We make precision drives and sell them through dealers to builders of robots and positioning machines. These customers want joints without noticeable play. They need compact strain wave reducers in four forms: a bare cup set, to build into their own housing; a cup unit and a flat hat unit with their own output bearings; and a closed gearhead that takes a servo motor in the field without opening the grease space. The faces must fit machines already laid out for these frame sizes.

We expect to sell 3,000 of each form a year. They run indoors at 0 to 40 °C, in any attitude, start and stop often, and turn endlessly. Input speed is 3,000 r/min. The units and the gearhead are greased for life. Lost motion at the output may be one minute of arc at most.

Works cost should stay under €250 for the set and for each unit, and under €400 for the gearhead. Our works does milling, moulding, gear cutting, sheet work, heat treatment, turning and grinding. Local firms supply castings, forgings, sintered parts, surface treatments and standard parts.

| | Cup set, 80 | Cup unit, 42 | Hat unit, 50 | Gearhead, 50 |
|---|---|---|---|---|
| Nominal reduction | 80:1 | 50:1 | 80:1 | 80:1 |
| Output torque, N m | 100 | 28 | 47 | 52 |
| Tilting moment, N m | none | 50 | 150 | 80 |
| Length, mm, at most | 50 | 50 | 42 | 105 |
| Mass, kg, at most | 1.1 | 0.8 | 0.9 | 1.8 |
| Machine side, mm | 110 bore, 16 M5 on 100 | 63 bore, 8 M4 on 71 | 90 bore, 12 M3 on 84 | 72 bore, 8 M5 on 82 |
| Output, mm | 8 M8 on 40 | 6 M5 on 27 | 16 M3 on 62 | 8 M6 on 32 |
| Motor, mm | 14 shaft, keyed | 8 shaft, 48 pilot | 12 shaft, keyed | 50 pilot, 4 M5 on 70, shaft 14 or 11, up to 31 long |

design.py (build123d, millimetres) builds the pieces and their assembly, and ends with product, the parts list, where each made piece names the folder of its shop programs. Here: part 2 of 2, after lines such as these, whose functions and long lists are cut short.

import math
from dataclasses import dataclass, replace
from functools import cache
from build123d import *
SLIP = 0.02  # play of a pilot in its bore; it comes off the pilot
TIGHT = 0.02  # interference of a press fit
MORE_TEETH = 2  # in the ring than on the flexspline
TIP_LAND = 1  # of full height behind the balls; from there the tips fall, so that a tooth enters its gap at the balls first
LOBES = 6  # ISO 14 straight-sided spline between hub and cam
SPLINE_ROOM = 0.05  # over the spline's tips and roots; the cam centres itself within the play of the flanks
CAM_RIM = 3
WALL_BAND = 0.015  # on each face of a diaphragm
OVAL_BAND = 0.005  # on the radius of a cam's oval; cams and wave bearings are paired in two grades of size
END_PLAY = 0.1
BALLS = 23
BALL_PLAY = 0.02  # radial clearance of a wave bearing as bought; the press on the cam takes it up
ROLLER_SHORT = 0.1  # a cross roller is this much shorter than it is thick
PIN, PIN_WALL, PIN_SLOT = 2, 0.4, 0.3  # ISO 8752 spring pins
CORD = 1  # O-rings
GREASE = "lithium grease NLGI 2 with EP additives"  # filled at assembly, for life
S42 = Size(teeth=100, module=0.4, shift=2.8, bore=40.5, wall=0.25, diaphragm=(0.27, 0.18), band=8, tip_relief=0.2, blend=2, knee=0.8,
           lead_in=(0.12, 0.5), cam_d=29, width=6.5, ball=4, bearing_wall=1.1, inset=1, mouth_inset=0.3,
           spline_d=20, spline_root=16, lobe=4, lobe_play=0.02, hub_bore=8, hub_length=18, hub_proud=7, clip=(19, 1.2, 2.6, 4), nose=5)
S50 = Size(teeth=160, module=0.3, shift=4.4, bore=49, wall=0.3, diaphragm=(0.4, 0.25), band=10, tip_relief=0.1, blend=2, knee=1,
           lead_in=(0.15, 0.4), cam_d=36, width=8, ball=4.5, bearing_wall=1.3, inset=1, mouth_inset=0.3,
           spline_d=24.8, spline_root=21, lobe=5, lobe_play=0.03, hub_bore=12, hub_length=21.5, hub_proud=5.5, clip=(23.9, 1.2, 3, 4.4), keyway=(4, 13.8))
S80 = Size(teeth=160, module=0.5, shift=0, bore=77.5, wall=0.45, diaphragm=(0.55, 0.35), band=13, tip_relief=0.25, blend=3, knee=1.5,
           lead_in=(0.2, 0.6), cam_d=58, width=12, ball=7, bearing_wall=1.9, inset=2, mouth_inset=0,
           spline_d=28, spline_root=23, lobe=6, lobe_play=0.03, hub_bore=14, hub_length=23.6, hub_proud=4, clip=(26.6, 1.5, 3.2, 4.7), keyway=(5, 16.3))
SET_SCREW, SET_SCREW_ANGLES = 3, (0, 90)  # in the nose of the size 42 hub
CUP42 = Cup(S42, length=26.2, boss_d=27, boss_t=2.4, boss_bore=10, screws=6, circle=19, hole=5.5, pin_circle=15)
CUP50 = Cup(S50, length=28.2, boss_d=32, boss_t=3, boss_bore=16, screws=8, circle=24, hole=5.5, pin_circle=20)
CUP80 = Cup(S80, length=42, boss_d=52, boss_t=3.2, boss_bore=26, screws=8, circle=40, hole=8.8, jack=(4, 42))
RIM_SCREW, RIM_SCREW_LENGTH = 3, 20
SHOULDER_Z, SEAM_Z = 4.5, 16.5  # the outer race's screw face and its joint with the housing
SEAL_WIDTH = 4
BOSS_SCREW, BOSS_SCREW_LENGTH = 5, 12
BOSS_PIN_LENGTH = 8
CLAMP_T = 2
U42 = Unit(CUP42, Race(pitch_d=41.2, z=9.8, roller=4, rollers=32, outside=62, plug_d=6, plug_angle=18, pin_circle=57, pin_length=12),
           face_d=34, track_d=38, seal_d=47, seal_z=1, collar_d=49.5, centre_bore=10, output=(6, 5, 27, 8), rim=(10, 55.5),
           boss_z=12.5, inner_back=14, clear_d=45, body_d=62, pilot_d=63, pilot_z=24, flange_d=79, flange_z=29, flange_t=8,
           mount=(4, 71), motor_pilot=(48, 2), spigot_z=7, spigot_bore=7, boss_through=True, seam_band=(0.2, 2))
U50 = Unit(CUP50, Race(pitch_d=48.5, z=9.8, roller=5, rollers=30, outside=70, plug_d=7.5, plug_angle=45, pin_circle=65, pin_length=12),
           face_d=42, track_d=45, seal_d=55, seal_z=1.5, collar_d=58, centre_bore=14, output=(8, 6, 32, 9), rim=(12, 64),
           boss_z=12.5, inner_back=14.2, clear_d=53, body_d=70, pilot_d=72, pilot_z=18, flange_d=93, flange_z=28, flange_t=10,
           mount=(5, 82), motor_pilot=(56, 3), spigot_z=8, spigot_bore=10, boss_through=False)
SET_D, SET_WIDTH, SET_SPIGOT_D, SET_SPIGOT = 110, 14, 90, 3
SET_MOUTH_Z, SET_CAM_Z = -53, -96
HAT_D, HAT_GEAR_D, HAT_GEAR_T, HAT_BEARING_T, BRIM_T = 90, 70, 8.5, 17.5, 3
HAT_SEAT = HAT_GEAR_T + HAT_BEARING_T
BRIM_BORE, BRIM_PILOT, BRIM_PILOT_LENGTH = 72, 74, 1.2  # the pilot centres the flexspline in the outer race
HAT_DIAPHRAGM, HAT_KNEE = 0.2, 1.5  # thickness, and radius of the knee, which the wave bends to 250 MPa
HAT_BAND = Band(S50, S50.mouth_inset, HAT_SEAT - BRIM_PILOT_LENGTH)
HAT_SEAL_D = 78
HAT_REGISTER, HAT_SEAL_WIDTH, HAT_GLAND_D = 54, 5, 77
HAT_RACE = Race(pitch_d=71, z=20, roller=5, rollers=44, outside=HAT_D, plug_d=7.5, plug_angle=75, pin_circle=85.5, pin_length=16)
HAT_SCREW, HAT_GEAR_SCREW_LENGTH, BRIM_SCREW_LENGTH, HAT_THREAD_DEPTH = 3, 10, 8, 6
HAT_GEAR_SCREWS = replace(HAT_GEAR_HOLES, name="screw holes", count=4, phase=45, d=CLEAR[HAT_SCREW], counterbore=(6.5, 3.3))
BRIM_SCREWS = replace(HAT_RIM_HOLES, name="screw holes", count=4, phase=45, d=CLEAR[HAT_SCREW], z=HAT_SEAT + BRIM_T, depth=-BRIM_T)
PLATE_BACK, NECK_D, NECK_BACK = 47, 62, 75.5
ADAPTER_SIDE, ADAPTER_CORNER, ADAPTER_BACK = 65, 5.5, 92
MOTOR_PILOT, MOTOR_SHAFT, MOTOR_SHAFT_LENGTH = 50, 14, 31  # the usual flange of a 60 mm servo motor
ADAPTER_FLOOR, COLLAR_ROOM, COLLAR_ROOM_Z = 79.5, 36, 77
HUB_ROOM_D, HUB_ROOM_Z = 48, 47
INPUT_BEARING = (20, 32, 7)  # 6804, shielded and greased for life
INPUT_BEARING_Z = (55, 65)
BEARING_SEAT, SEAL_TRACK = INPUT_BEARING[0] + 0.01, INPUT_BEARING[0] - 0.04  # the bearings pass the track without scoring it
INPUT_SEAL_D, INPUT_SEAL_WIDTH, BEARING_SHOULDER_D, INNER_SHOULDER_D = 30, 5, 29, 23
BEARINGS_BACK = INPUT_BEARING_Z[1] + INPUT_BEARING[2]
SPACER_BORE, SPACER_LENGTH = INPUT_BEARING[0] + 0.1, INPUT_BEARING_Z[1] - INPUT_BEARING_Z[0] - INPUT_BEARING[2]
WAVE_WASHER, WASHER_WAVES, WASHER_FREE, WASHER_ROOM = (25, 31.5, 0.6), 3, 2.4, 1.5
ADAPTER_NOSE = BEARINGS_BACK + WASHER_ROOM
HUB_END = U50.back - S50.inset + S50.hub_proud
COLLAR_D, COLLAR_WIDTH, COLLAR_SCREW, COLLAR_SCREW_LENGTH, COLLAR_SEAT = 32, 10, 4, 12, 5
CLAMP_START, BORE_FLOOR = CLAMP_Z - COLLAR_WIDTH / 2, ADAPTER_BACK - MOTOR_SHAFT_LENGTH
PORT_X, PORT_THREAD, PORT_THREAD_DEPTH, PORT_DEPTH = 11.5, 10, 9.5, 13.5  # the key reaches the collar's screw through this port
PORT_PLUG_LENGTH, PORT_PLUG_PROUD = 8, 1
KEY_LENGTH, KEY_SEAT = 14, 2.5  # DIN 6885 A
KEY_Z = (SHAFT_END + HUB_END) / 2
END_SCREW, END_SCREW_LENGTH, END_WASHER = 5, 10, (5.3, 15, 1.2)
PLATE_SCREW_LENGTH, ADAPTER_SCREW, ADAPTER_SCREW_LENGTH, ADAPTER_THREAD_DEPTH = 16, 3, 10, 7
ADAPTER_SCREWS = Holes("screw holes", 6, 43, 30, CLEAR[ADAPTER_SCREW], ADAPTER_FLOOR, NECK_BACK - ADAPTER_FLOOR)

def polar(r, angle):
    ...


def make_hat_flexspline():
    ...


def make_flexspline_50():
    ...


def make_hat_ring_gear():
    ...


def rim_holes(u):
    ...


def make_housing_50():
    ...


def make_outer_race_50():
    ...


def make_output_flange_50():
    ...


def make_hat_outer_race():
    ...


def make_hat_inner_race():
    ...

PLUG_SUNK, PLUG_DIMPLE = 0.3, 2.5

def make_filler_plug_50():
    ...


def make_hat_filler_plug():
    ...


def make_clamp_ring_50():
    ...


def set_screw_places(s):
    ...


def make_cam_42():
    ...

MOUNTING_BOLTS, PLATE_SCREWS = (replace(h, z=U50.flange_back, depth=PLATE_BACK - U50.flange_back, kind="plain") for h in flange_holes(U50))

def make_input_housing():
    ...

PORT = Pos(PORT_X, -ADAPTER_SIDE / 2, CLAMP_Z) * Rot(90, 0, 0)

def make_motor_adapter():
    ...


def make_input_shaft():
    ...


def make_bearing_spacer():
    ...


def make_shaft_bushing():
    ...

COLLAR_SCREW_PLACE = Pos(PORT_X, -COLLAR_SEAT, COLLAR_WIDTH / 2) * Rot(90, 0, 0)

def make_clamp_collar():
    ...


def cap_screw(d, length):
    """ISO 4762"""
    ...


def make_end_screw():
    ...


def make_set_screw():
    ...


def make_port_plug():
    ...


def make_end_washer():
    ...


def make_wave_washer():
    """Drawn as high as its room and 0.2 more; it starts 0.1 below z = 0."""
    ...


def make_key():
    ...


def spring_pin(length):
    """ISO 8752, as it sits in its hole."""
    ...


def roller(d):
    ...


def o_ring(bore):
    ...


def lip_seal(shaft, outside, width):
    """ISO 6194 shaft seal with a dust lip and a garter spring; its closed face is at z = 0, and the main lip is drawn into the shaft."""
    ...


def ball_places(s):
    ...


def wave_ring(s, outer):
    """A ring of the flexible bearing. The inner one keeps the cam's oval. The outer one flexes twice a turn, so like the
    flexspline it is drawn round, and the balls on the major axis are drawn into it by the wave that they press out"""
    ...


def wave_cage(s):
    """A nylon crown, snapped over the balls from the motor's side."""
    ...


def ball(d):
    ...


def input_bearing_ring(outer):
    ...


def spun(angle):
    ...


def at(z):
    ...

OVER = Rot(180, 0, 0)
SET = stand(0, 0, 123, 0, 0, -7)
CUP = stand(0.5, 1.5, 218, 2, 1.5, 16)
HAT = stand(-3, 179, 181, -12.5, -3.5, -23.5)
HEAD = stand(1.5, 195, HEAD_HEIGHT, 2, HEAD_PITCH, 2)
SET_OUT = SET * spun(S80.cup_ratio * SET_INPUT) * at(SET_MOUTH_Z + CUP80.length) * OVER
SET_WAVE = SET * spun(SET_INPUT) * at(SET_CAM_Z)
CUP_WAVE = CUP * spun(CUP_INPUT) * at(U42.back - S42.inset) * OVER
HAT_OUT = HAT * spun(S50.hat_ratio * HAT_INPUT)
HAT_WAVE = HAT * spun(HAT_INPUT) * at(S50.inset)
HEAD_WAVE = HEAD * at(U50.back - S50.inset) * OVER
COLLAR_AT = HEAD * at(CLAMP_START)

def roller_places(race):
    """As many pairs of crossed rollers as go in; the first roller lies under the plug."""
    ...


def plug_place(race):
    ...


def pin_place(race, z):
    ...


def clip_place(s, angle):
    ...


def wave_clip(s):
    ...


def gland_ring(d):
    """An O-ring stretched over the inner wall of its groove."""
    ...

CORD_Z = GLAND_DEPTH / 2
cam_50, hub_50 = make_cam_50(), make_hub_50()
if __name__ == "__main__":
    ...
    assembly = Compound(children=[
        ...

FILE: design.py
        *[CUP_WAVE * p * make_set_screw() for p in set_screw_places(S42)],  # Hub set screw, thread lock
        CUP_WAVE * make_cam_42(),  # Cam 42-1
        CUP_WAVE * clip_place(S42, 180) * wave_clip(S42),  # Circlip 20-1
        CUP_WAVE * wave_ring(S42, False),  # Wave bearing 42 inner ring-1
        CUP_WAVE * wave_ring(S42, True),  # Wave bearing 42 outer ring-1
        CUP_WAVE * wave_cage(S42),  # Wave bearing 42 cage-1
        *[CUP_WAVE * p * ball(S42.ball) for p in ball_places(S42)],  # Wave bearing 42 ball

        HAT * make_hat_outer_race(),  # Hat outer race-1
        HAT * make_hat_flexspline(),  # Hat flexspline-1
        HAT * plug_place(HAT_RACE) * make_hat_filler_plug(),  # Hat filler plug-1
        HAT * pin_place(HAT_RACE, HAT_GEAR_T + 1) * spring_pin(HAT_RACE.pin_length),  # Hat plug pin-1
        *[HAT * p * roller(HAT_RACE.roller) for p in roller_places(HAT_RACE)],  # Cross roller 5
        HAT * at(HAT_GEAR_T + 0.3) * lip_seal(HAT_GEAR_D, HAT_SEAL_D, HAT_SEAL_WIDTH),  # Hat seal-1
        HAT * at(HAT_SEAT - CORD_Z) * gland_ring(HAT_GLAND_D),  # Brim O-ring-1
        *[HAT * p * cap_screw(HAT_SCREW, BRIM_SCREW_LENGTH) for p in BRIM_SCREWS.places(BRIM_SCREWS.z)],  # Brim screw, thread lock
        HAT_OUT * make_hat_inner_race(),  # Hat inner race-1
        HAT_OUT * make_hat_ring_gear(),  # Hat ring gear-1
        HAT_OUT * at(HAT_GEAR_T + CORD_Z) * o_ring(HAT_REGISTER),  # Gear O-ring-1
        *[HAT_OUT * p * cap_screw(HAT_SCREW, HAT_GEAR_SCREW_LENGTH) for p in HAT_GEAR_SCREWS.places(HAT_GEAR_SCREWS.counterbore[1], True)],  # Gear screw, thread lock
        HAT_WAVE * hub_50,  # Hub 50-1
        HAT_WAVE * cam_50,  # Cam 50-1
        HAT_WAVE * clip_place(S50, 92) * wave_clip(S50),  # Circlip 25-1
        HAT_WAVE * wave_ring(S50, False),  # Wave bearing 50 inner ring-1
        HAT_WAVE * wave_ring(S50, True),  # Wave bearing 50 outer ring-1
        HAT_WAVE * wave_cage(S50),  # Wave bearing 50 cage-1
        *[HAT_WAVE * p * ball(S50.ball) for p in ball_places(S50)],  # Wave bearing 50 ball

        HEAD * make_housing_50(),  # Housing gear 50-1
        HEAD * make_outer_race_50(),  # Outer race 50-1
        HEAD * plug_place(U50.race) * make_filler_plug_50(),  # Filler plug 50-1
        HEAD * pin_place(U50.race, SHOULDER_Z) * spring_pin(U50.race.pin_length),  # Plug pin-2
        *[HEAD * p * roller(U50.race.roller) for p in roller_places(U50.race)],  # Cross roller 5
        HEAD * at(U50.seal_z) * lip_seal(U50.track_d, U50.seal_d, SEAL_WIDTH),  # Output seal 50-1
        HEAD * at(SEAM_Z - CORD_Z) * o_ring(U50.register),  # Race O-ring 50-1
        HEAD * at(U50.flange_back - CORD_Z) * gland_ring(U50.gland_d),  # Flange O-ring 50-1
        *[HEAD * p * cap_screw(RIM_SCREW, RIM_SCREW_LENGTH) for p in rim_holes(U50).places(SHOULDER_Z, True)],  # Rim screw, thread lock
        HEAD * make_output_flange_50(),  # Output flange 50-1
        HEAD * at(U50.boss_z) * make_flexspline_50(),  # Flexspline 50-1
        HEAD * at(U50.clamp_z) * make_clamp_ring_50(),  # Clamp ring 50-1
        *[HEAD * p * spring_pin(BOSS_PIN_LENGTH) for p in CUP50.holes[1].places(U50.clamp_z + CLAMP_T, True)],  # Boss pin
        *[HEAD * p * cap_screw(BOSS_SCREW, BOSS_SCREW_LENGTH) for p in CUP50.holes[0].places(U50.clamp_z + CLAMP_T)],  # Boss screw, thread lock
        HEAD_WAVE * hub_50,  # Hub 50-2
        HEAD_WAVE * cam_50,  # Cam 50-2
        HEAD_WAVE * clip_place(S50, 92) * wave_clip(S50),  # Circlip 25-2
        HEAD_WAVE * wave_ring(S50, False),  # Wave bearing 50 inner ring-2
        HEAD_WAVE * wave_ring(S50, True),  # Wave bearing 50 outer ring-2
        HEAD_WAVE * wave_cage(S50),  # Wave bearing 50 cage-2
        *[HEAD_WAVE * p * ball(S50.ball) for p in ball_places(S50)],  # Wave bearing 50 ball
        HEAD * make_input_housing(),  # Input housing-1
        *[HEAD * p * cap_screw(PLATE_SCREWS.d, PLATE_SCREW_LENGTH) for p in PLATE_SCREWS.places(PLATE_BACK)],  # Housing screw, thread lock
        HEAD * at(HUB_ROOM_Z + 0.3 + INPUT_SEAL_WIDTH) * OVER * lip_seal(INPUT_BEARING[0], INPUT_SEAL_D, INPUT_SEAL_WIDTH),  # Input seal-1
        *[HEAD * at(z) * input_bearing_ring(True) for z in INPUT_BEARING_Z],  # Input bearing outer ring
        *[HEAD * at(z) * input_bearing_ring(False) for z in INPUT_BEARING_Z],  # Input bearing inner ring
        HEAD * at(INPUT_BEARING_Z[0] + INPUT_BEARING[2]) * make_bearing_spacer(),  # Bearing spacer-1
        HEAD * make_input_shaft(),  # Input shaft-1
        HEAD * at(INPUT_BEARING_Z[0]) * clip_place(S42, 180) * wave_clip(S42),  # Circlip 20-2
        HEAD * Pos(S50.hub_bore / 2 - KEY_SEAT, 0, KEY_Z) * make_key(),  # Key-1
        HEAD * at(HUB_END - S50.hub_length - END_WASHER[2]) * make_end_washer(),  # End washer-1
        HEAD * at(HUB_END - S50.hub_length - END_WASHER[2]) * OVER * make_end_screw(),  # End screw, thread lock-1
        HEAD * at(BORE_FLOOR) * make_shaft_bushing(),  # Shaft bushing-1
        COLLAR_AT * make_clamp_collar(),  # Clamp collar-1
        COLLAR_AT * COLLAR_SCREW_PLACE * cap_screw(COLLAR_SCREW, COLLAR_SCREW_LENGTH),  # Collar screw, thread lock-1
        HEAD * at(BEARINGS_BACK) * make_wave_washer(),  # Wave washer-1
        HEAD * make_motor_adapter(),  # Motor adapter-1
        *[HEAD * p * cap_screw(ADAPTER_SCREW, ADAPTER_SCREW_LENGTH) for p in ADAPTER_SCREWS.places(ADAPTER_FLOOR)],  # Adapter screw, thread lock
        HEAD * PORT * at(PORT_PLUG_PROUD) * make_port_plug(),  # Port plug, nylon patch-1
    ])

    def point(frame, z=0):
        return list((frame * at(z)).position)

    def way(frame, x=0, z=0):
        return list((frame * Pos(x, 0, z)).position - frame.position)

    def copies(name, count, after=0):
        return [f"{name}-{after + k + 1}" for k in range(count)]

    def put(names, frame, z, x=0, **more):
        """A step of the order: the copies come in along the frame's z (or x), over that distance."""
        travel = abs(z + x)
        return {"put": [names] if isinstance(names, str) else names, "from": way(frame, x / travel, z / travel), "travel": travel, **more}

    def greased(grams, where):
        return {"grease": f"{grams} g of {GREASE} {where}"}

    def hinge(name, frame, z, **more):
        return {"name": name, "type": "hinge", "on": "frame", "moves": name, "at": point(frame, z), "axis": way(frame, z=1), **more}

    @dataclass
    class Wave:
        """The copies of one wave generator."""

        n: int
        clip: int
        frame: Location
        copy: int = 1

        def __post_init__(self):
            self.hub, self.cam, self.circlip = (f"{p}-{self.copy}" for p in (f"Hub {self.n}", f"Cam {self.n}", f"Circlip {self.clip}"))
            self.inner, self.outer, self.cage = (f"Wave bearing {self.n} {p}-{self.copy}" for p in ("inner ring", "outer ring", "cage"))
            self.balls = copies(f"Wave bearing {self.n} ball", BALLS, BALLS * (self.copy - 1))
            self.turning = [self.hub, self.cam, self.circlip, self.inner, self.cage, *self.balls]
            self.steps = [{"put": [self.hub]}, put(self.cam, self.frame, -14), put(self.circlip, self.frame, -8),
                          put([self.inner, self.outer, self.cage, *self.balls], self.frame, -18, **greased(2, "on the balls and the spline"))]

    set_wave, cup_wave, hat_wave, head_wave = waves = [Wave(80, 28, SET_WAVE), Wave(42, 20, CUP_WAVE), Wave(50, 25, HAT_WAVE), Wave(50, 25, HEAD_WAVE, 2)]

    def fill(race, frame, rollers, plug, pin):
        """Each roller drops down one side of the filling hole and runs round to its place; then the hole is plugged and pinned."""
        hole, half, aside = frame * spun(race.plug_angle), race.rollers // 2, math.degrees(0.2 * race.roller / race.pitch_d)
        turn = lambda k: {"turn": {"at": point(frame), "axis": way(frame, z=1), "angle": math.copysign(aside, k) - 180 * k / half}} if k else {}
        furthest_first = sorted(range(1 - half, half + 1), key=abs, reverse=True)
        return [*({**put(rollers[k], hole, 0, 16), **turn(k)} for k in furthest_first),
                put(plug, hole, 0, 12, **greased(2, "through the filling hole, before the plug")), put(pin, frame, -20)]

    def cup_unit(n, u, frame, rollers, pin, rim_screws, boss_screws, boss_pins, grease):
        """The copies that turn with a cup unit's output, and the steps that build it up to its wave generator."""
        output = [f"Output flange {n}-1", f"Flexspline {n}-1", f"Clamp ring {n}-1", *boss_pins, *boss_screws]
        return output, [
            {"put": [f"Outer race {n}-1"]}, put(output[0], frame, -16), *fill(u.race, frame, rollers, f"Filler plug {n}-1", pin),
            put(f"Output seal {n}-1", frame, -8), put(output[1], frame, 8), put(output[2], frame, 36), put(boss_pins, frame, 32),
            put(boss_screws, frame, 36), put(f"Race O-ring {n}-1", frame, 28),
            put(f"Housing gear {n}-1", frame, 28, **greased(grease, "in both rows of teeth and on the cup's wall")),
            put(rim_screws, frame, -26), put(f"Flange O-ring {n}-1", frame, 6)]

    cup_pins, head_pins = copies("Boss pin", 3), copies("Boss pin", 4, 3)
    cup_output, cup_steps = cup_unit(42, U42, CUP, copies("Cross roller 4", U42.race.rollers), "Plug pin-1", copies("Rim screw, thread lock", U42.rim[0]),
                                     copies("Boss screw, thread lock", CUP42.screws), cup_pins, grease=10)
    head_output, head_steps = cup_unit(50, U50, HEAD, copies("Cross roller 5", U50.race.rollers, HAT_RACE.rollers), "Plug pin-2",
                                       copies("Rim screw, thread lock", U50.rim[0], U42.rim[0]),
                                       copies("Boss screw, thread lock", CUP50.screws, CUP42.screws), head_pins, grease=16)
    set_screws = copies("Hub set screw, thread lock", 2)

    def made(name, material, finish="steel"):
        return {name: {"folder": name.lower().replace(" ", "_"), "material": material, "finish": finish}}

    def bought(name, what, material=None, finish=None, **more):
        return {name: {"bought": what, **{k: v for k, v in dict(material=material, finish=finish).items() if v}, **more}}

    def wave_bearing(n, s):
        what = f"flexible ball bearing {s.cam_d}x{s.bore}x{s.width}, radial clearance {BALL_PLAY}"
        return (bought(f"Wave bearing {n} inner ring", what, RACE_STEEL, "steel") | bought(f"Wave bearing {n} ball", what, RACE_STEEL, "chrome")
                | bought(f"Wave bearing {n} outer ring", what, RACE_STEEL, "steel") | bought(f"Wave bearing {n} cage", what, "PA6", "black plastic"))

    # The gears are cut from quenched and tempered bar and tube, and no step heats them again: rings at 30 to 34 HRC, flexsplines at 40 to 44.
    GEAR_STEEL, RACE_STEEL, ALUMINIUM, BLACK = "alloy steel 42CrMo4", "bearing steel 100Cr6", "aluminium 6061-T6", "blackened steel"
    pieces = [
        *(made(n, GEAR_STEEL) for n in ("Ring gear 80", "Flexspline 80", "Housing gear 42", "Flexspline 42", "Hat ring gear", "Hat flexspline",
                                        "Flexspline 50", "Hub 80", "Hub 42", "Hub 50", "Input shaft")),
        *(made(n, RACE_STEEL) for n in ("Outer race 42", "Output flange 42", "Filler plug 42", "Hat outer race", "Hat inner race", "Hat filler plug")),
        *(made(n, RACE_STEEL, BLACK) for n in ("Outer race 50", "Output flange 50", "Filler plug 50")),
        *(made(n, "steel C45") for n in ("Cam 80", "Cam 42", "Cam 50", "Clamp ring 42", "Bearing spacer", "Shaft bushing", "Clamp collar")),
        made("Housing gear 50", GEAR_STEEL, BLACK), made("Clamp ring 50", "steel C45", BLACK),
        made("Input housing", ALUMINIUM, "aluminium"), made("Motor adapter", ALUMINIUM, "aluminium"),
        wave_bearing(80, S80), wave_bearing(42, S42), wave_bearing(50, S50),
        *(bought(f"Circlip {d}", f"circlip DIN 471 {d}x{s.clip[1]}", "spring steel", BLACK, flexible=True) for d, s in ((28, S80), (20, S42), (25, S50))),
        *(bought(f"Cross roller {d}", f"cylindrical bearing roller {d}x{d - ROLLER_SHORT}, graded in steps of 0.002", RACE_STEEL, "steel") for d in (4, 5)),
        *(bought(name, f"shaft seal ISO 6194 {d}x{outside}x{width} NBR", "rubber NBR", "black rubber") for name, d, outside, width in (
            ("Output seal 42", U42.track_d, U42.seal_d, SEAL_WIDTH), ("Output seal 50", U50.track_d, U50.seal_d, SEAL_WIDTH),
            ("Hat seal", HAT_GEAR_D, HAT_SEAL_D, HAT_SEAL_WIDTH), ("Input seal", INPUT_BEARING[0], INPUT_SEAL_D, INPUT_SEAL_WIDTH))),
        *(bought(name, f"ORING {bore:g}x{CORD}", "rubber NBR") for name, bore in (
            ("Race O-ring 42", U42.register), ("Race O-ring 50", U50.register), ("Gear O-ring", HAT_REGISTER), ("Flange O-ring 42", U42.gland_d - 2),
            ("Flange O-ring 50", U50.gland_d - 2), ("Brim O-ring", HAT_GLAND_D - 2))),
        *(bought(name, f"slotted spring pin ISO 8752 {PIN}x{length}", "spring steel", BLACK) for name, length in (
            ("Plug pin", U42.race.pin_length), ("Hat plug pin", HAT_RACE.pin_length), ("Boss pin", BOSS_PIN_LENGTH))),
        *(bought(name, f"ISO4762 M{d}x{length}", finish=finish) for name, d, length, finish in (
            ("Rim screw, thread lock", RIM_SCREW, RIM_SCREW_LENGTH, BLACK), ("Boss screw, thread lock", BOSS_SCREW, BOSS_SCREW_LENGTH, BLACK),
            ("Brim screw, thread lock", HAT_SCREW, BRIM_SCREW_LENGTH, BLACK), ("Gear screw, thread lock", HAT_SCREW, HAT_GEAR_SCREW_LENGTH, "zinc steel"),
            ("Housing screw, thread lock", PLATE_SCREWS.d, PLATE_SCREW_LENGTH, "zinc steel"),
            ("Adapter screw, thread lock", ADAPTER_SCREW, ADAPTER_SCREW_LENGTH, "zinc steel"),
            ("Collar screw, thread lock", COLLAR_SCREW, COLLAR_SCREW_LENGTH, BLACK))),
        bought("Hub set screw, thread lock", f"ISO4026 M{SET_SCREW}x4"), bought("End screw, thread lock", f"ISO7380 M{END_SCREW}x{END_SCREW_LENGTH}"),
        bought("Wave washer", "wave spring washer {}x{}x{}".format(*WAVE_WASHER) + f", {WASHER_WAVES} waves, free height {WASHER_FREE}", "spring steel", BLACK, flexible=True),
        bought("End washer", "large washer ISO 7093 M5", "steel C45", "zinc steel"),
        bought("Key", f"parallel key DIN 6885 A 4x4x{KEY_LENGTH}", "steel C45", "steel"),
        bought("Input bearing outer ring", "BEARING 6804"), bought("Input bearing inner ring", "BEARING 6804"),
        bought("Port plug, nylon patch", f"ISO4026 M{PORT_THREAD}x{PORT_PLUG_LENGTH}", finish="zinc steel"),
    ]

    MOUTH_TRAVEL = -SET_SPIGOT - SET_MOUTH_Z
    CAM_TRAVEL = -SET_SPIGOT + S80.inset - SET_CAM_Z
    SHOW_TURN = 3600

    def set_joint(name, frame, travel, **more):
        """The set has no bearings of its own: the customer's output shaft and motor shaft bring its parts together and carry them.
        In service they don't slide, and the ring gear is turned round so that its spigot faces the boss"""
        return {"name": name, "type": "turn-slide", "on": "frame", "moves": name, "at": point(frame), "axis": way(SET, z=1),
                "range": [0, travel], "hosted": True, "comes_out": True, **more}

    RUN_OUT = 0.03  # zone for the axes of pilots, bores and rings of teeth: 0.015 off the piece's datums

    def on(d, z, angle=180):
        return [*polar(d / 2, angle), z]

    def band(d, z, size, position=None, angle=180):
        """A round face with its ISO 286 band, and the zone that its axis lies in."""
        return {"at": on(d, z, angle), "size": size, **({"position": position} if position else {})}

    def level(d, z, place):
        """A plane face, and how far it may lie off its place."""
        return {"at": on(d, z), "place": place}

    def fitted(seat, register, *features):
        """Datum A is the seat (diameter and z of a point on it), datum B the register."""
        return {"general": "ISO 2768-mK", "datums": [on(*seat), register["at"]], "features": [register, *features]}

    def flexing(b):
        """The wall and the tips of a flexspline run true to its bore."""
        s = b.size
        return [band(s.bore, b.z(s.ball_row), "H6", RUN_OUT), {**band(s.barrel, b.z(s.band + s.blend + 3), "js6", RUN_OUT), "ra": 0.8},
                band(s.flex_tip, b.z(s.ball_row + TIP_LAND / 2), "h6", RUN_OUT, angle=0)]

    def diaphragm(d, *faces):
        """The plane faces of a diaphragm. A cup's outer face is a cone: it is gauged by the thickness that it leaves, to the same band."""
        return [{**level(d, z, WALL_BAND), "ra": 0.8} for z in faces]

    def ring_tips(s, z):
        return band(s.ring_tip, z, "H7", RUN_OUT, angle=180 / (s.teeth + MORE_TEETH))

    def track(race, side):
        """Both flanks of a raceway: side is 1 in the outer race, -1 in the inner."""
        return [{"at": on(race.pitch_d + side * race.reach, race.z + half), "place": 0.005, "ra": 0.2} for half in (-race.reach / 2, race.reach / 2)]

    def plug_pin(race, z):
        return {"at": list(pin_place(race, z).position), "position": 0.06}

    UNITS, CUPS, SIZES = {42: U42, 50: U50}, {42: CUP42, 50: CUP50, 80: CUP80}, {42: S42, 50: S50, 80: S80}
    PLUGS = {"Filler plug 42": ("Outer race 42", U42.race), "Filler plug 50": ("Outer race 50", U50.race), "Hat filler plug": ("Hat outer race", HAT_RACE)}
    tolerances = {
        "Ring gear 80": fitted((SET_SPIGOT_D + 2, 0), band(SET_SPIGOT_D, -SET_SPIGOT / 2, "h6"), band(SET_D, SET_WIDTH / 2, "h6", RUN_OUT), ring_tips(S80, SET_WIDTH / 2)),
        "Hat ring gear": fitted((HAT_GEAR_D - 2, HAT_GEAR_T), band(HAT_REGISTER - SLIP, HAT_GEAR_T + 1, "js6"),
                                band(HAT_GEAR_D, HAT_GEAR_T / 2, "h6", RUN_OUT), ring_tips(S50, HAT_GEAR_T / 2)),
        **{f"Housing gear {n}": fitted((u.body_d - 1.5, SEAM_Z), band(u.register - SLIP, SEAM_Z - 1, "js6"), band(u.pilot_d, u.flange_z - 2, "h7", RUN_OUT),
                                       band(u.motor_pilot[0] - SLIP, u.back - 1, "js6", RUN_OUT), ring_tips(u.size, u.back - 3)) for n, u in UNITS.items()},
        **{f"Flexspline {n}": fitted((c.boss_bore + 1.5, 0), band(c.boss_bore, c.boss_t / 2, "H6"), *flexing(c.band),
                                     *diaphragm((c.boss_d + c.size.barrel) / 2, c.boss_t)) for n, c in CUPS.items()},
        "Hat flexspline": fitted((BRIM_PILOT + 3, HAT_SEAT), band(BRIM_PILOT - SLIP, HAT_SEAT - 0.5, "js6"), band(HAT_D, HAT_SEAT + BRIM_T / 2, "h7", RUN_OUT), *flexing(HAT_BAND),
                                 *diaphragm((BRIM_BORE + S50.bore) / 2, HAT_BAND.diaphragm_z, HAT_BAND.diaphragm_z + HAT_DIAPHRAGM)),
        **{f"Clamp ring {n}": fitted((u.cup.boss_bore + 1.5, 0), band(u.centre_bore - SLIP, u.spigot_z - u.clamp_z + 2, "js6"),
                                     *[band(u.cup.boss_bore - SLIP, -1, "js6", RUN_OUT)] * (u.cup.boss_bore > u.centre_bore)) for n, u in UNITS.items()},
        **{f"Outer race {n}": fitted((u.race.outside - 1.5, SEAM_Z), band(u.register, SEAM_Z - 1.5, "H6"), *track(u.race, 1), plug_pin(u.race, SEAM_Z - 1))
           for n, u in UNITS.items()},
        "Hat outer race": fitted((HAT_D - 1.5, HAT_SEAT), band(BRIM_PILOT, HAT_SEAT - 0.8, "H6"), band(HAT_D, HAT_RACE.z, "h7", RUN_OUT), *track(HAT_RACE, 1),
                                 plug_pin(HAT_RACE, HAT_GEAR_T + 2)),
        **{f"Output flange {n}": fitted((u.centre_bore + 2, 0), band(u.centre_bore, 4, "H6"), band(u.track_d, 3, "h7", RUN_OUT), *track(u.race, -1))
           for n, u in UNITS.items()},
        "Hat inner race": fitted((HAT_GEAR_D - 2, HAT_GEAR_T), band(HAT_REGISTER, HAT_GEAR_T + 2, "H6"), band(HAT_GEAR_D, HAT_GEAR_T + 3, "h7", RUN_OUT), *track(HAT_RACE, -1)),
        **{name: fitted((PLUG_DIMPLE + 1, r.outside / 2 - PLUG_SUNK), band(r.plug_d - SLIP, r.pin_circle / 2 - PIN, "js6"), {"at": [0, 0, r.pin_circle / 2], "position": 0.06})
           for name, (_, r) in PLUGS.items()},
        "together": [[name, race] for name, (race, _) in PLUGS.items()],
        **{f"Cam {n}": fitted((s.cam_d - 2 * CAM_RIM, 0), band(s.spline_root + 2 * SPLINE_ROOM, s.cam_web / 2, "H7", angle=180 / LOBES),
                              *({"at": on(s.cam_d + TIGHT + side * 2 * s.wave, s.width / 2, angle), "place": OVAL_BAND} for side, angle in ((1, 0), (-1, 90))))
           for n, s in SIZES.items()},
        **{f"Hub {n}": fitted((s.hub_bore + 2, -s.hub_proud), band(s.hub_bore, 0, "H7"), band(s.spline_d, s.cam_web / 2, "h7", RUN_OUT)) for n, s in SIZES.items()},
        "Input housing": fitted((U50.flange_d - 2, U50.flange_back), band(U50.motor_pilot[0], U50.back - 1, "H6"), band(INPUT_BEARING[1], INPUT_BEARING_Z[1], "H7", RUN_OUT),
                                level(INPUT_BEARING[1] - 1.5, INPUT_BEARING_Z[0], 0.05), level(NECK_D - 3, NECK_BACK, 0.05)),

        "Input shaft": fitted((INNER_SHOULDER_D - 1.5, BEARINGS_BACK), band(BEARING_SEAT, INPUT_BEARING_Z[1], "js5"), band(MOTOR_SHAFT, INPUT_BEARING_Z[1], "H7", RUN_OUT),
                              band(S50.hub_bore - SLIP, KEY_Z, "js5", 0.01), level(INPUT_BEARING[0] - 0.5, INPUT_BEARING_Z[0] - S42.clip[1] - END_PLAY, 0.04)),
        "Bearing spacer": fitted((INNER_SHOULDER_D - 1.5, 0), band(SPACER_BORE, SPACER_LENGTH / 2, "H9"), level(INNER_SHOULDER_D - 1.5, SPACER_LENGTH, 0.03)),
        "Motor adapter": fitted((NECK_D - 3, NECK_BACK), band(INPUT_BEARING[1] - SLIP, NECK_BACK - 1, "js7"), band(MOTOR_PILOT, ADAPTER_BACK - 2, "H8"),
                                level(INPUT_BEARING[1] - 1.5, ADAPTER_NOSE, 0.05)),
    }

    product = {
        "name": "Strain wave gear reducers: cup set, cup unit, hat unit and gearhead",
        "yearly": 3000,  # of each of these four models
        "pieces": {name: piece for entry in pieces for name, piece in entry.items()},
        "tolerances": tolerances,
        "stands": False,
        "part_of": "robot joint",
        "mounted": ["Ring gear 80-1", "Housing gear 42-1", "Hat outer race-1", "Housing gear 50-1"],
        "bodies": {
            "frame": ["Ring gear 80-1"],
            "set output": ["Flexspline 80-1"],
            "set input": set_wave.turning,
            "set wave bearing": [set_wave.outer],
            "cup unit output": [*cup_output, cup_wave.outer],
            "cup unit input": [*cup_wave.turning, *set_screws],
            "hat unit output": ["Hat inner race-1", "Hat ring gear-1", "Gear O-ring-1", *copies("Gear screw, thread lock", HAT_GEAR_SCREWS.count)],
            "hat unit input": hat_wave.turning,
            "gearhead output": [*head_output, head_wave.outer],
            "gearhead input": [*head_wave.turning, "Input shaft-1", *copies("Input bearing inner ring", 2), "Bearing spacer-1", "Circlip 20-2", "Key-1",
                               "End washer-1", "End screw, thread lock-1", "Shaft bushing-1", "Clamp collar-1", "Collar screw, thread lock-1"],
        },
        "joins": [
            *([w.circlip, w.hub, "snap"] for w in waves), ["Circlip 20-2", "Input shaft-1", "snap"],
            *([w.inner, w.cam, "press"] for w in waves),
            # The slotted pins hold by their own spring, and are drawn closed to their holes
            *([p, "Output flange 42-1", "press"] for p in cup_pins), *([p, "Output flange 50-1", "press"] for p in head_pins),
            ["Plug pin-1", "Outer race 42-1", "press"], ["Plug pin-2", "Outer race 50-1", "press"], ["Hat plug pin-1", "Hat outer race-1", "press"],
            ["Output seal 42-1", "Outer race 42-1", "press"], ["Output seal 50-1", "Outer race 50-1", "press"],
            ["Hat seal-1", "Hat outer race-1", "press"], ["Input seal-1", "Input housing-1", "press"],
            ["Flange O-ring 42-1", "Housing gear 42-1", "press"],  # stretched over its groove until the customer's flange squeezes it
            *([p, "Input shaft-1", "press"] for p in copies("Input bearing inner ring", 2)),
            # The collar's screw is only nipped up until a motor's shaft is in the bushing
            ["Clamp collar-1", "Input shaft-1", "clamp"], ["Shaft bushing-1", "Input shaft-1", "clamp"],
        ],
        "joints": [
            # The inputs of the cup unit and the hat unit turn in their wave bearings; the customer's motor shaft holds them lengthwise
            hinge("cup unit input", CUP, U42.back - S42.width / 2), hinge("cup unit output", CUP, U42.race.z),
            hinge("hat unit input", HAT, S50.width / 2), hinge("hat unit output", HAT, HAT_RACE.z),
            hinge("gearhead input", HEAD, INPUT_BEARING_Z[1]), hinge("gearhead output", HEAD, U50.race.z),
            set_joint("set output", SET_OUT, MOUTH_TRAVEL),
            set_joint("set input", SET_WAVE, CAM_TRAVEL, after={"set output.slide": MOUTH_TRAVEL}),
            hinge("set wave bearing", SET_WAVE, S80.width / 2, on="set input"),
        ],
        "couples": [
            {"follows": "cup unit output", "drive": "cup unit input", "ratio": S42.cup_ratio, "between": ["Flexspline 42-1", cup_wave.cam]},
            {"follows": "hat unit output", "drive": "hat unit input", "ratio": S50.hat_ratio, "between": ["Hat ring gear-1", hat_wave.cam]},
            {"follows": "gearhead output", "drive": "gearhead input", "ratio": S50.cup_ratio, "between": ["Flexspline 50-1", head_wave.cam]},
        ],
        "order": [
            {"put": ["Ring gear 80-1"]}, put("Flexspline 80-1", SET, -20),  # the set is sold oiled, and greased in the customer's housing
            {"group": "set wave generator", "steps": set_wave.steps}, put("@set wave generator", SET, -20),

            {"group": "cup unit", "steps": cup_steps}, put("@cup unit", CUP, -20),
            {"group": "cup wave generator", "steps": [*cup_wave.steps, *(put(n, CUP_WAVE * p, 8) for n, p in zip(set_screws, set_screw_places(S42)))]},
            put("@cup wave generator", CUP, 16),

            {"group": "hat unit", "steps": [
                {"put": ["Hat outer race-1"]}, put("Hat inner race-1", HAT, -20),
                *fill(HAT_RACE, HAT, copies("Cross roller 5", HAT_RACE.rollers), "Hat filler plug-1", "Hat plug pin-1"),
                put("Hat seal-1", HAT, -8), put("Brim O-ring-1", HAT, 6), put("Hat flexspline-1", HAT, 28),
                put(copies("Brim screw, thread lock", BRIM_SCREWS.count), HAT, 12),
                put("Gear O-ring-1", HAT, -12), put("Hat ring gear-1", HAT, -14, **greased(16, "in both rows of teeth and on the barrel's wall")),
                put(copies("Gear screw, thread lock", HAT_GEAR_SCREWS.count), HAT, -16)]},
            put("@hat unit", HAT, -20),
            {"group": "hat wave generator", "steps": hat_wave.steps}, put("@hat wave generator", HAT, -20),

            {"group": "gearhead unit", "steps": head_steps}, put("@gearhead unit", HEAD, -20),
            {"group": "input shaft", "steps": [
                {"put": ["Input shaft-1"]}, put(["Input bearing inner ring-2", "Input bearing outer ring-2"], HEAD, -52), put("Bearing spacer-1", HEAD, -45),
                put(["Input bearing inner ring-1", "Input bearing outer ring-1"], HEAD, -40), put("Circlip 20-2", HEAD, -33)]},
            {"group": "gearhead wave generator", "steps": head_wave.steps},
            {"group": "input stage", "steps": [
                {"put": ["Input housing-1"]}, put("@input shaft", HEAD, 54), put("Input seal-1", HEAD, -30), put("Key-1", HEAD, 0, 5),
                put("@gearhead wave generator", HEAD, -24), put("End washer-1", HEAD, -5), put("End screw, thread lock-1", HEAD, -14)]},
            put("@input stage", HEAD, 24), put(copies("Housing screw, thread lock", PLATE_SCREWS.count), HEAD, 20),
            put("Wave washer-1", HEAD, 20), put("Motor adapter-1", HEAD, 16), put(copies("Adapter screw, thread lock", ADAPTER_SCREWS.count), HEAD, 24),
            {"group": "collar", "steps": [{"put": ["Clamp collar-1"]}, put("Collar screw, thread lock-1", COLLAR_AT * COLLAR_SCREW_PLACE, 22)]},
            put("@collar", HEAD, 16), put("Shaft bushing-1", HEAD, 33), put("Port plug, nylon patch-1", HEAD * PORT, 10),
        ],
        "show": [
            {"move": {"set output.slide": MOUTH_TRAVEL}, "seconds": 0.8},
            {"move": {"set input.slide": CAM_TRAVEL}, "seconds": 0.8},
            {"move": {"cup unit input": SHOW_TURN, "hat unit input": SHOW_TURN, "gearhead input": SHOW_TURN,
                      "set input.turn": SHOW_TURN, "set output.turn": S80.cup_ratio * SHOW_TURN,
                      "set wave bearing": (S80.cup_ratio - 1) * SHOW_TURN}, "seconds": 5, "steady": True},
        ],
        "spec": {
            "grams": 910 + 680 + 750 + 1550,
            "mates": [["Ring gear 80-1", "PCD 100"], ["Housing gear 42-1", "PCD 71"], ["Output flange 42-1", "PCD 27"], ["Hat outer race-1", "PCD 84"],
                      ["Housing gear 50-1", "PCD 82"], ["Output flange 50-1", "PCD 32"], ["Motor adapter-1", "PCD 70"]],
            "rpm": 3000,
            "grease": GREASE,
            "loads": [{"joint": "cup unit output", "newton_metres": 28}, {"joint": "hat unit output", "newton_metres": 47},
                      {"joint": "gearhead output", "newton_metres": 52}],
        },
    }
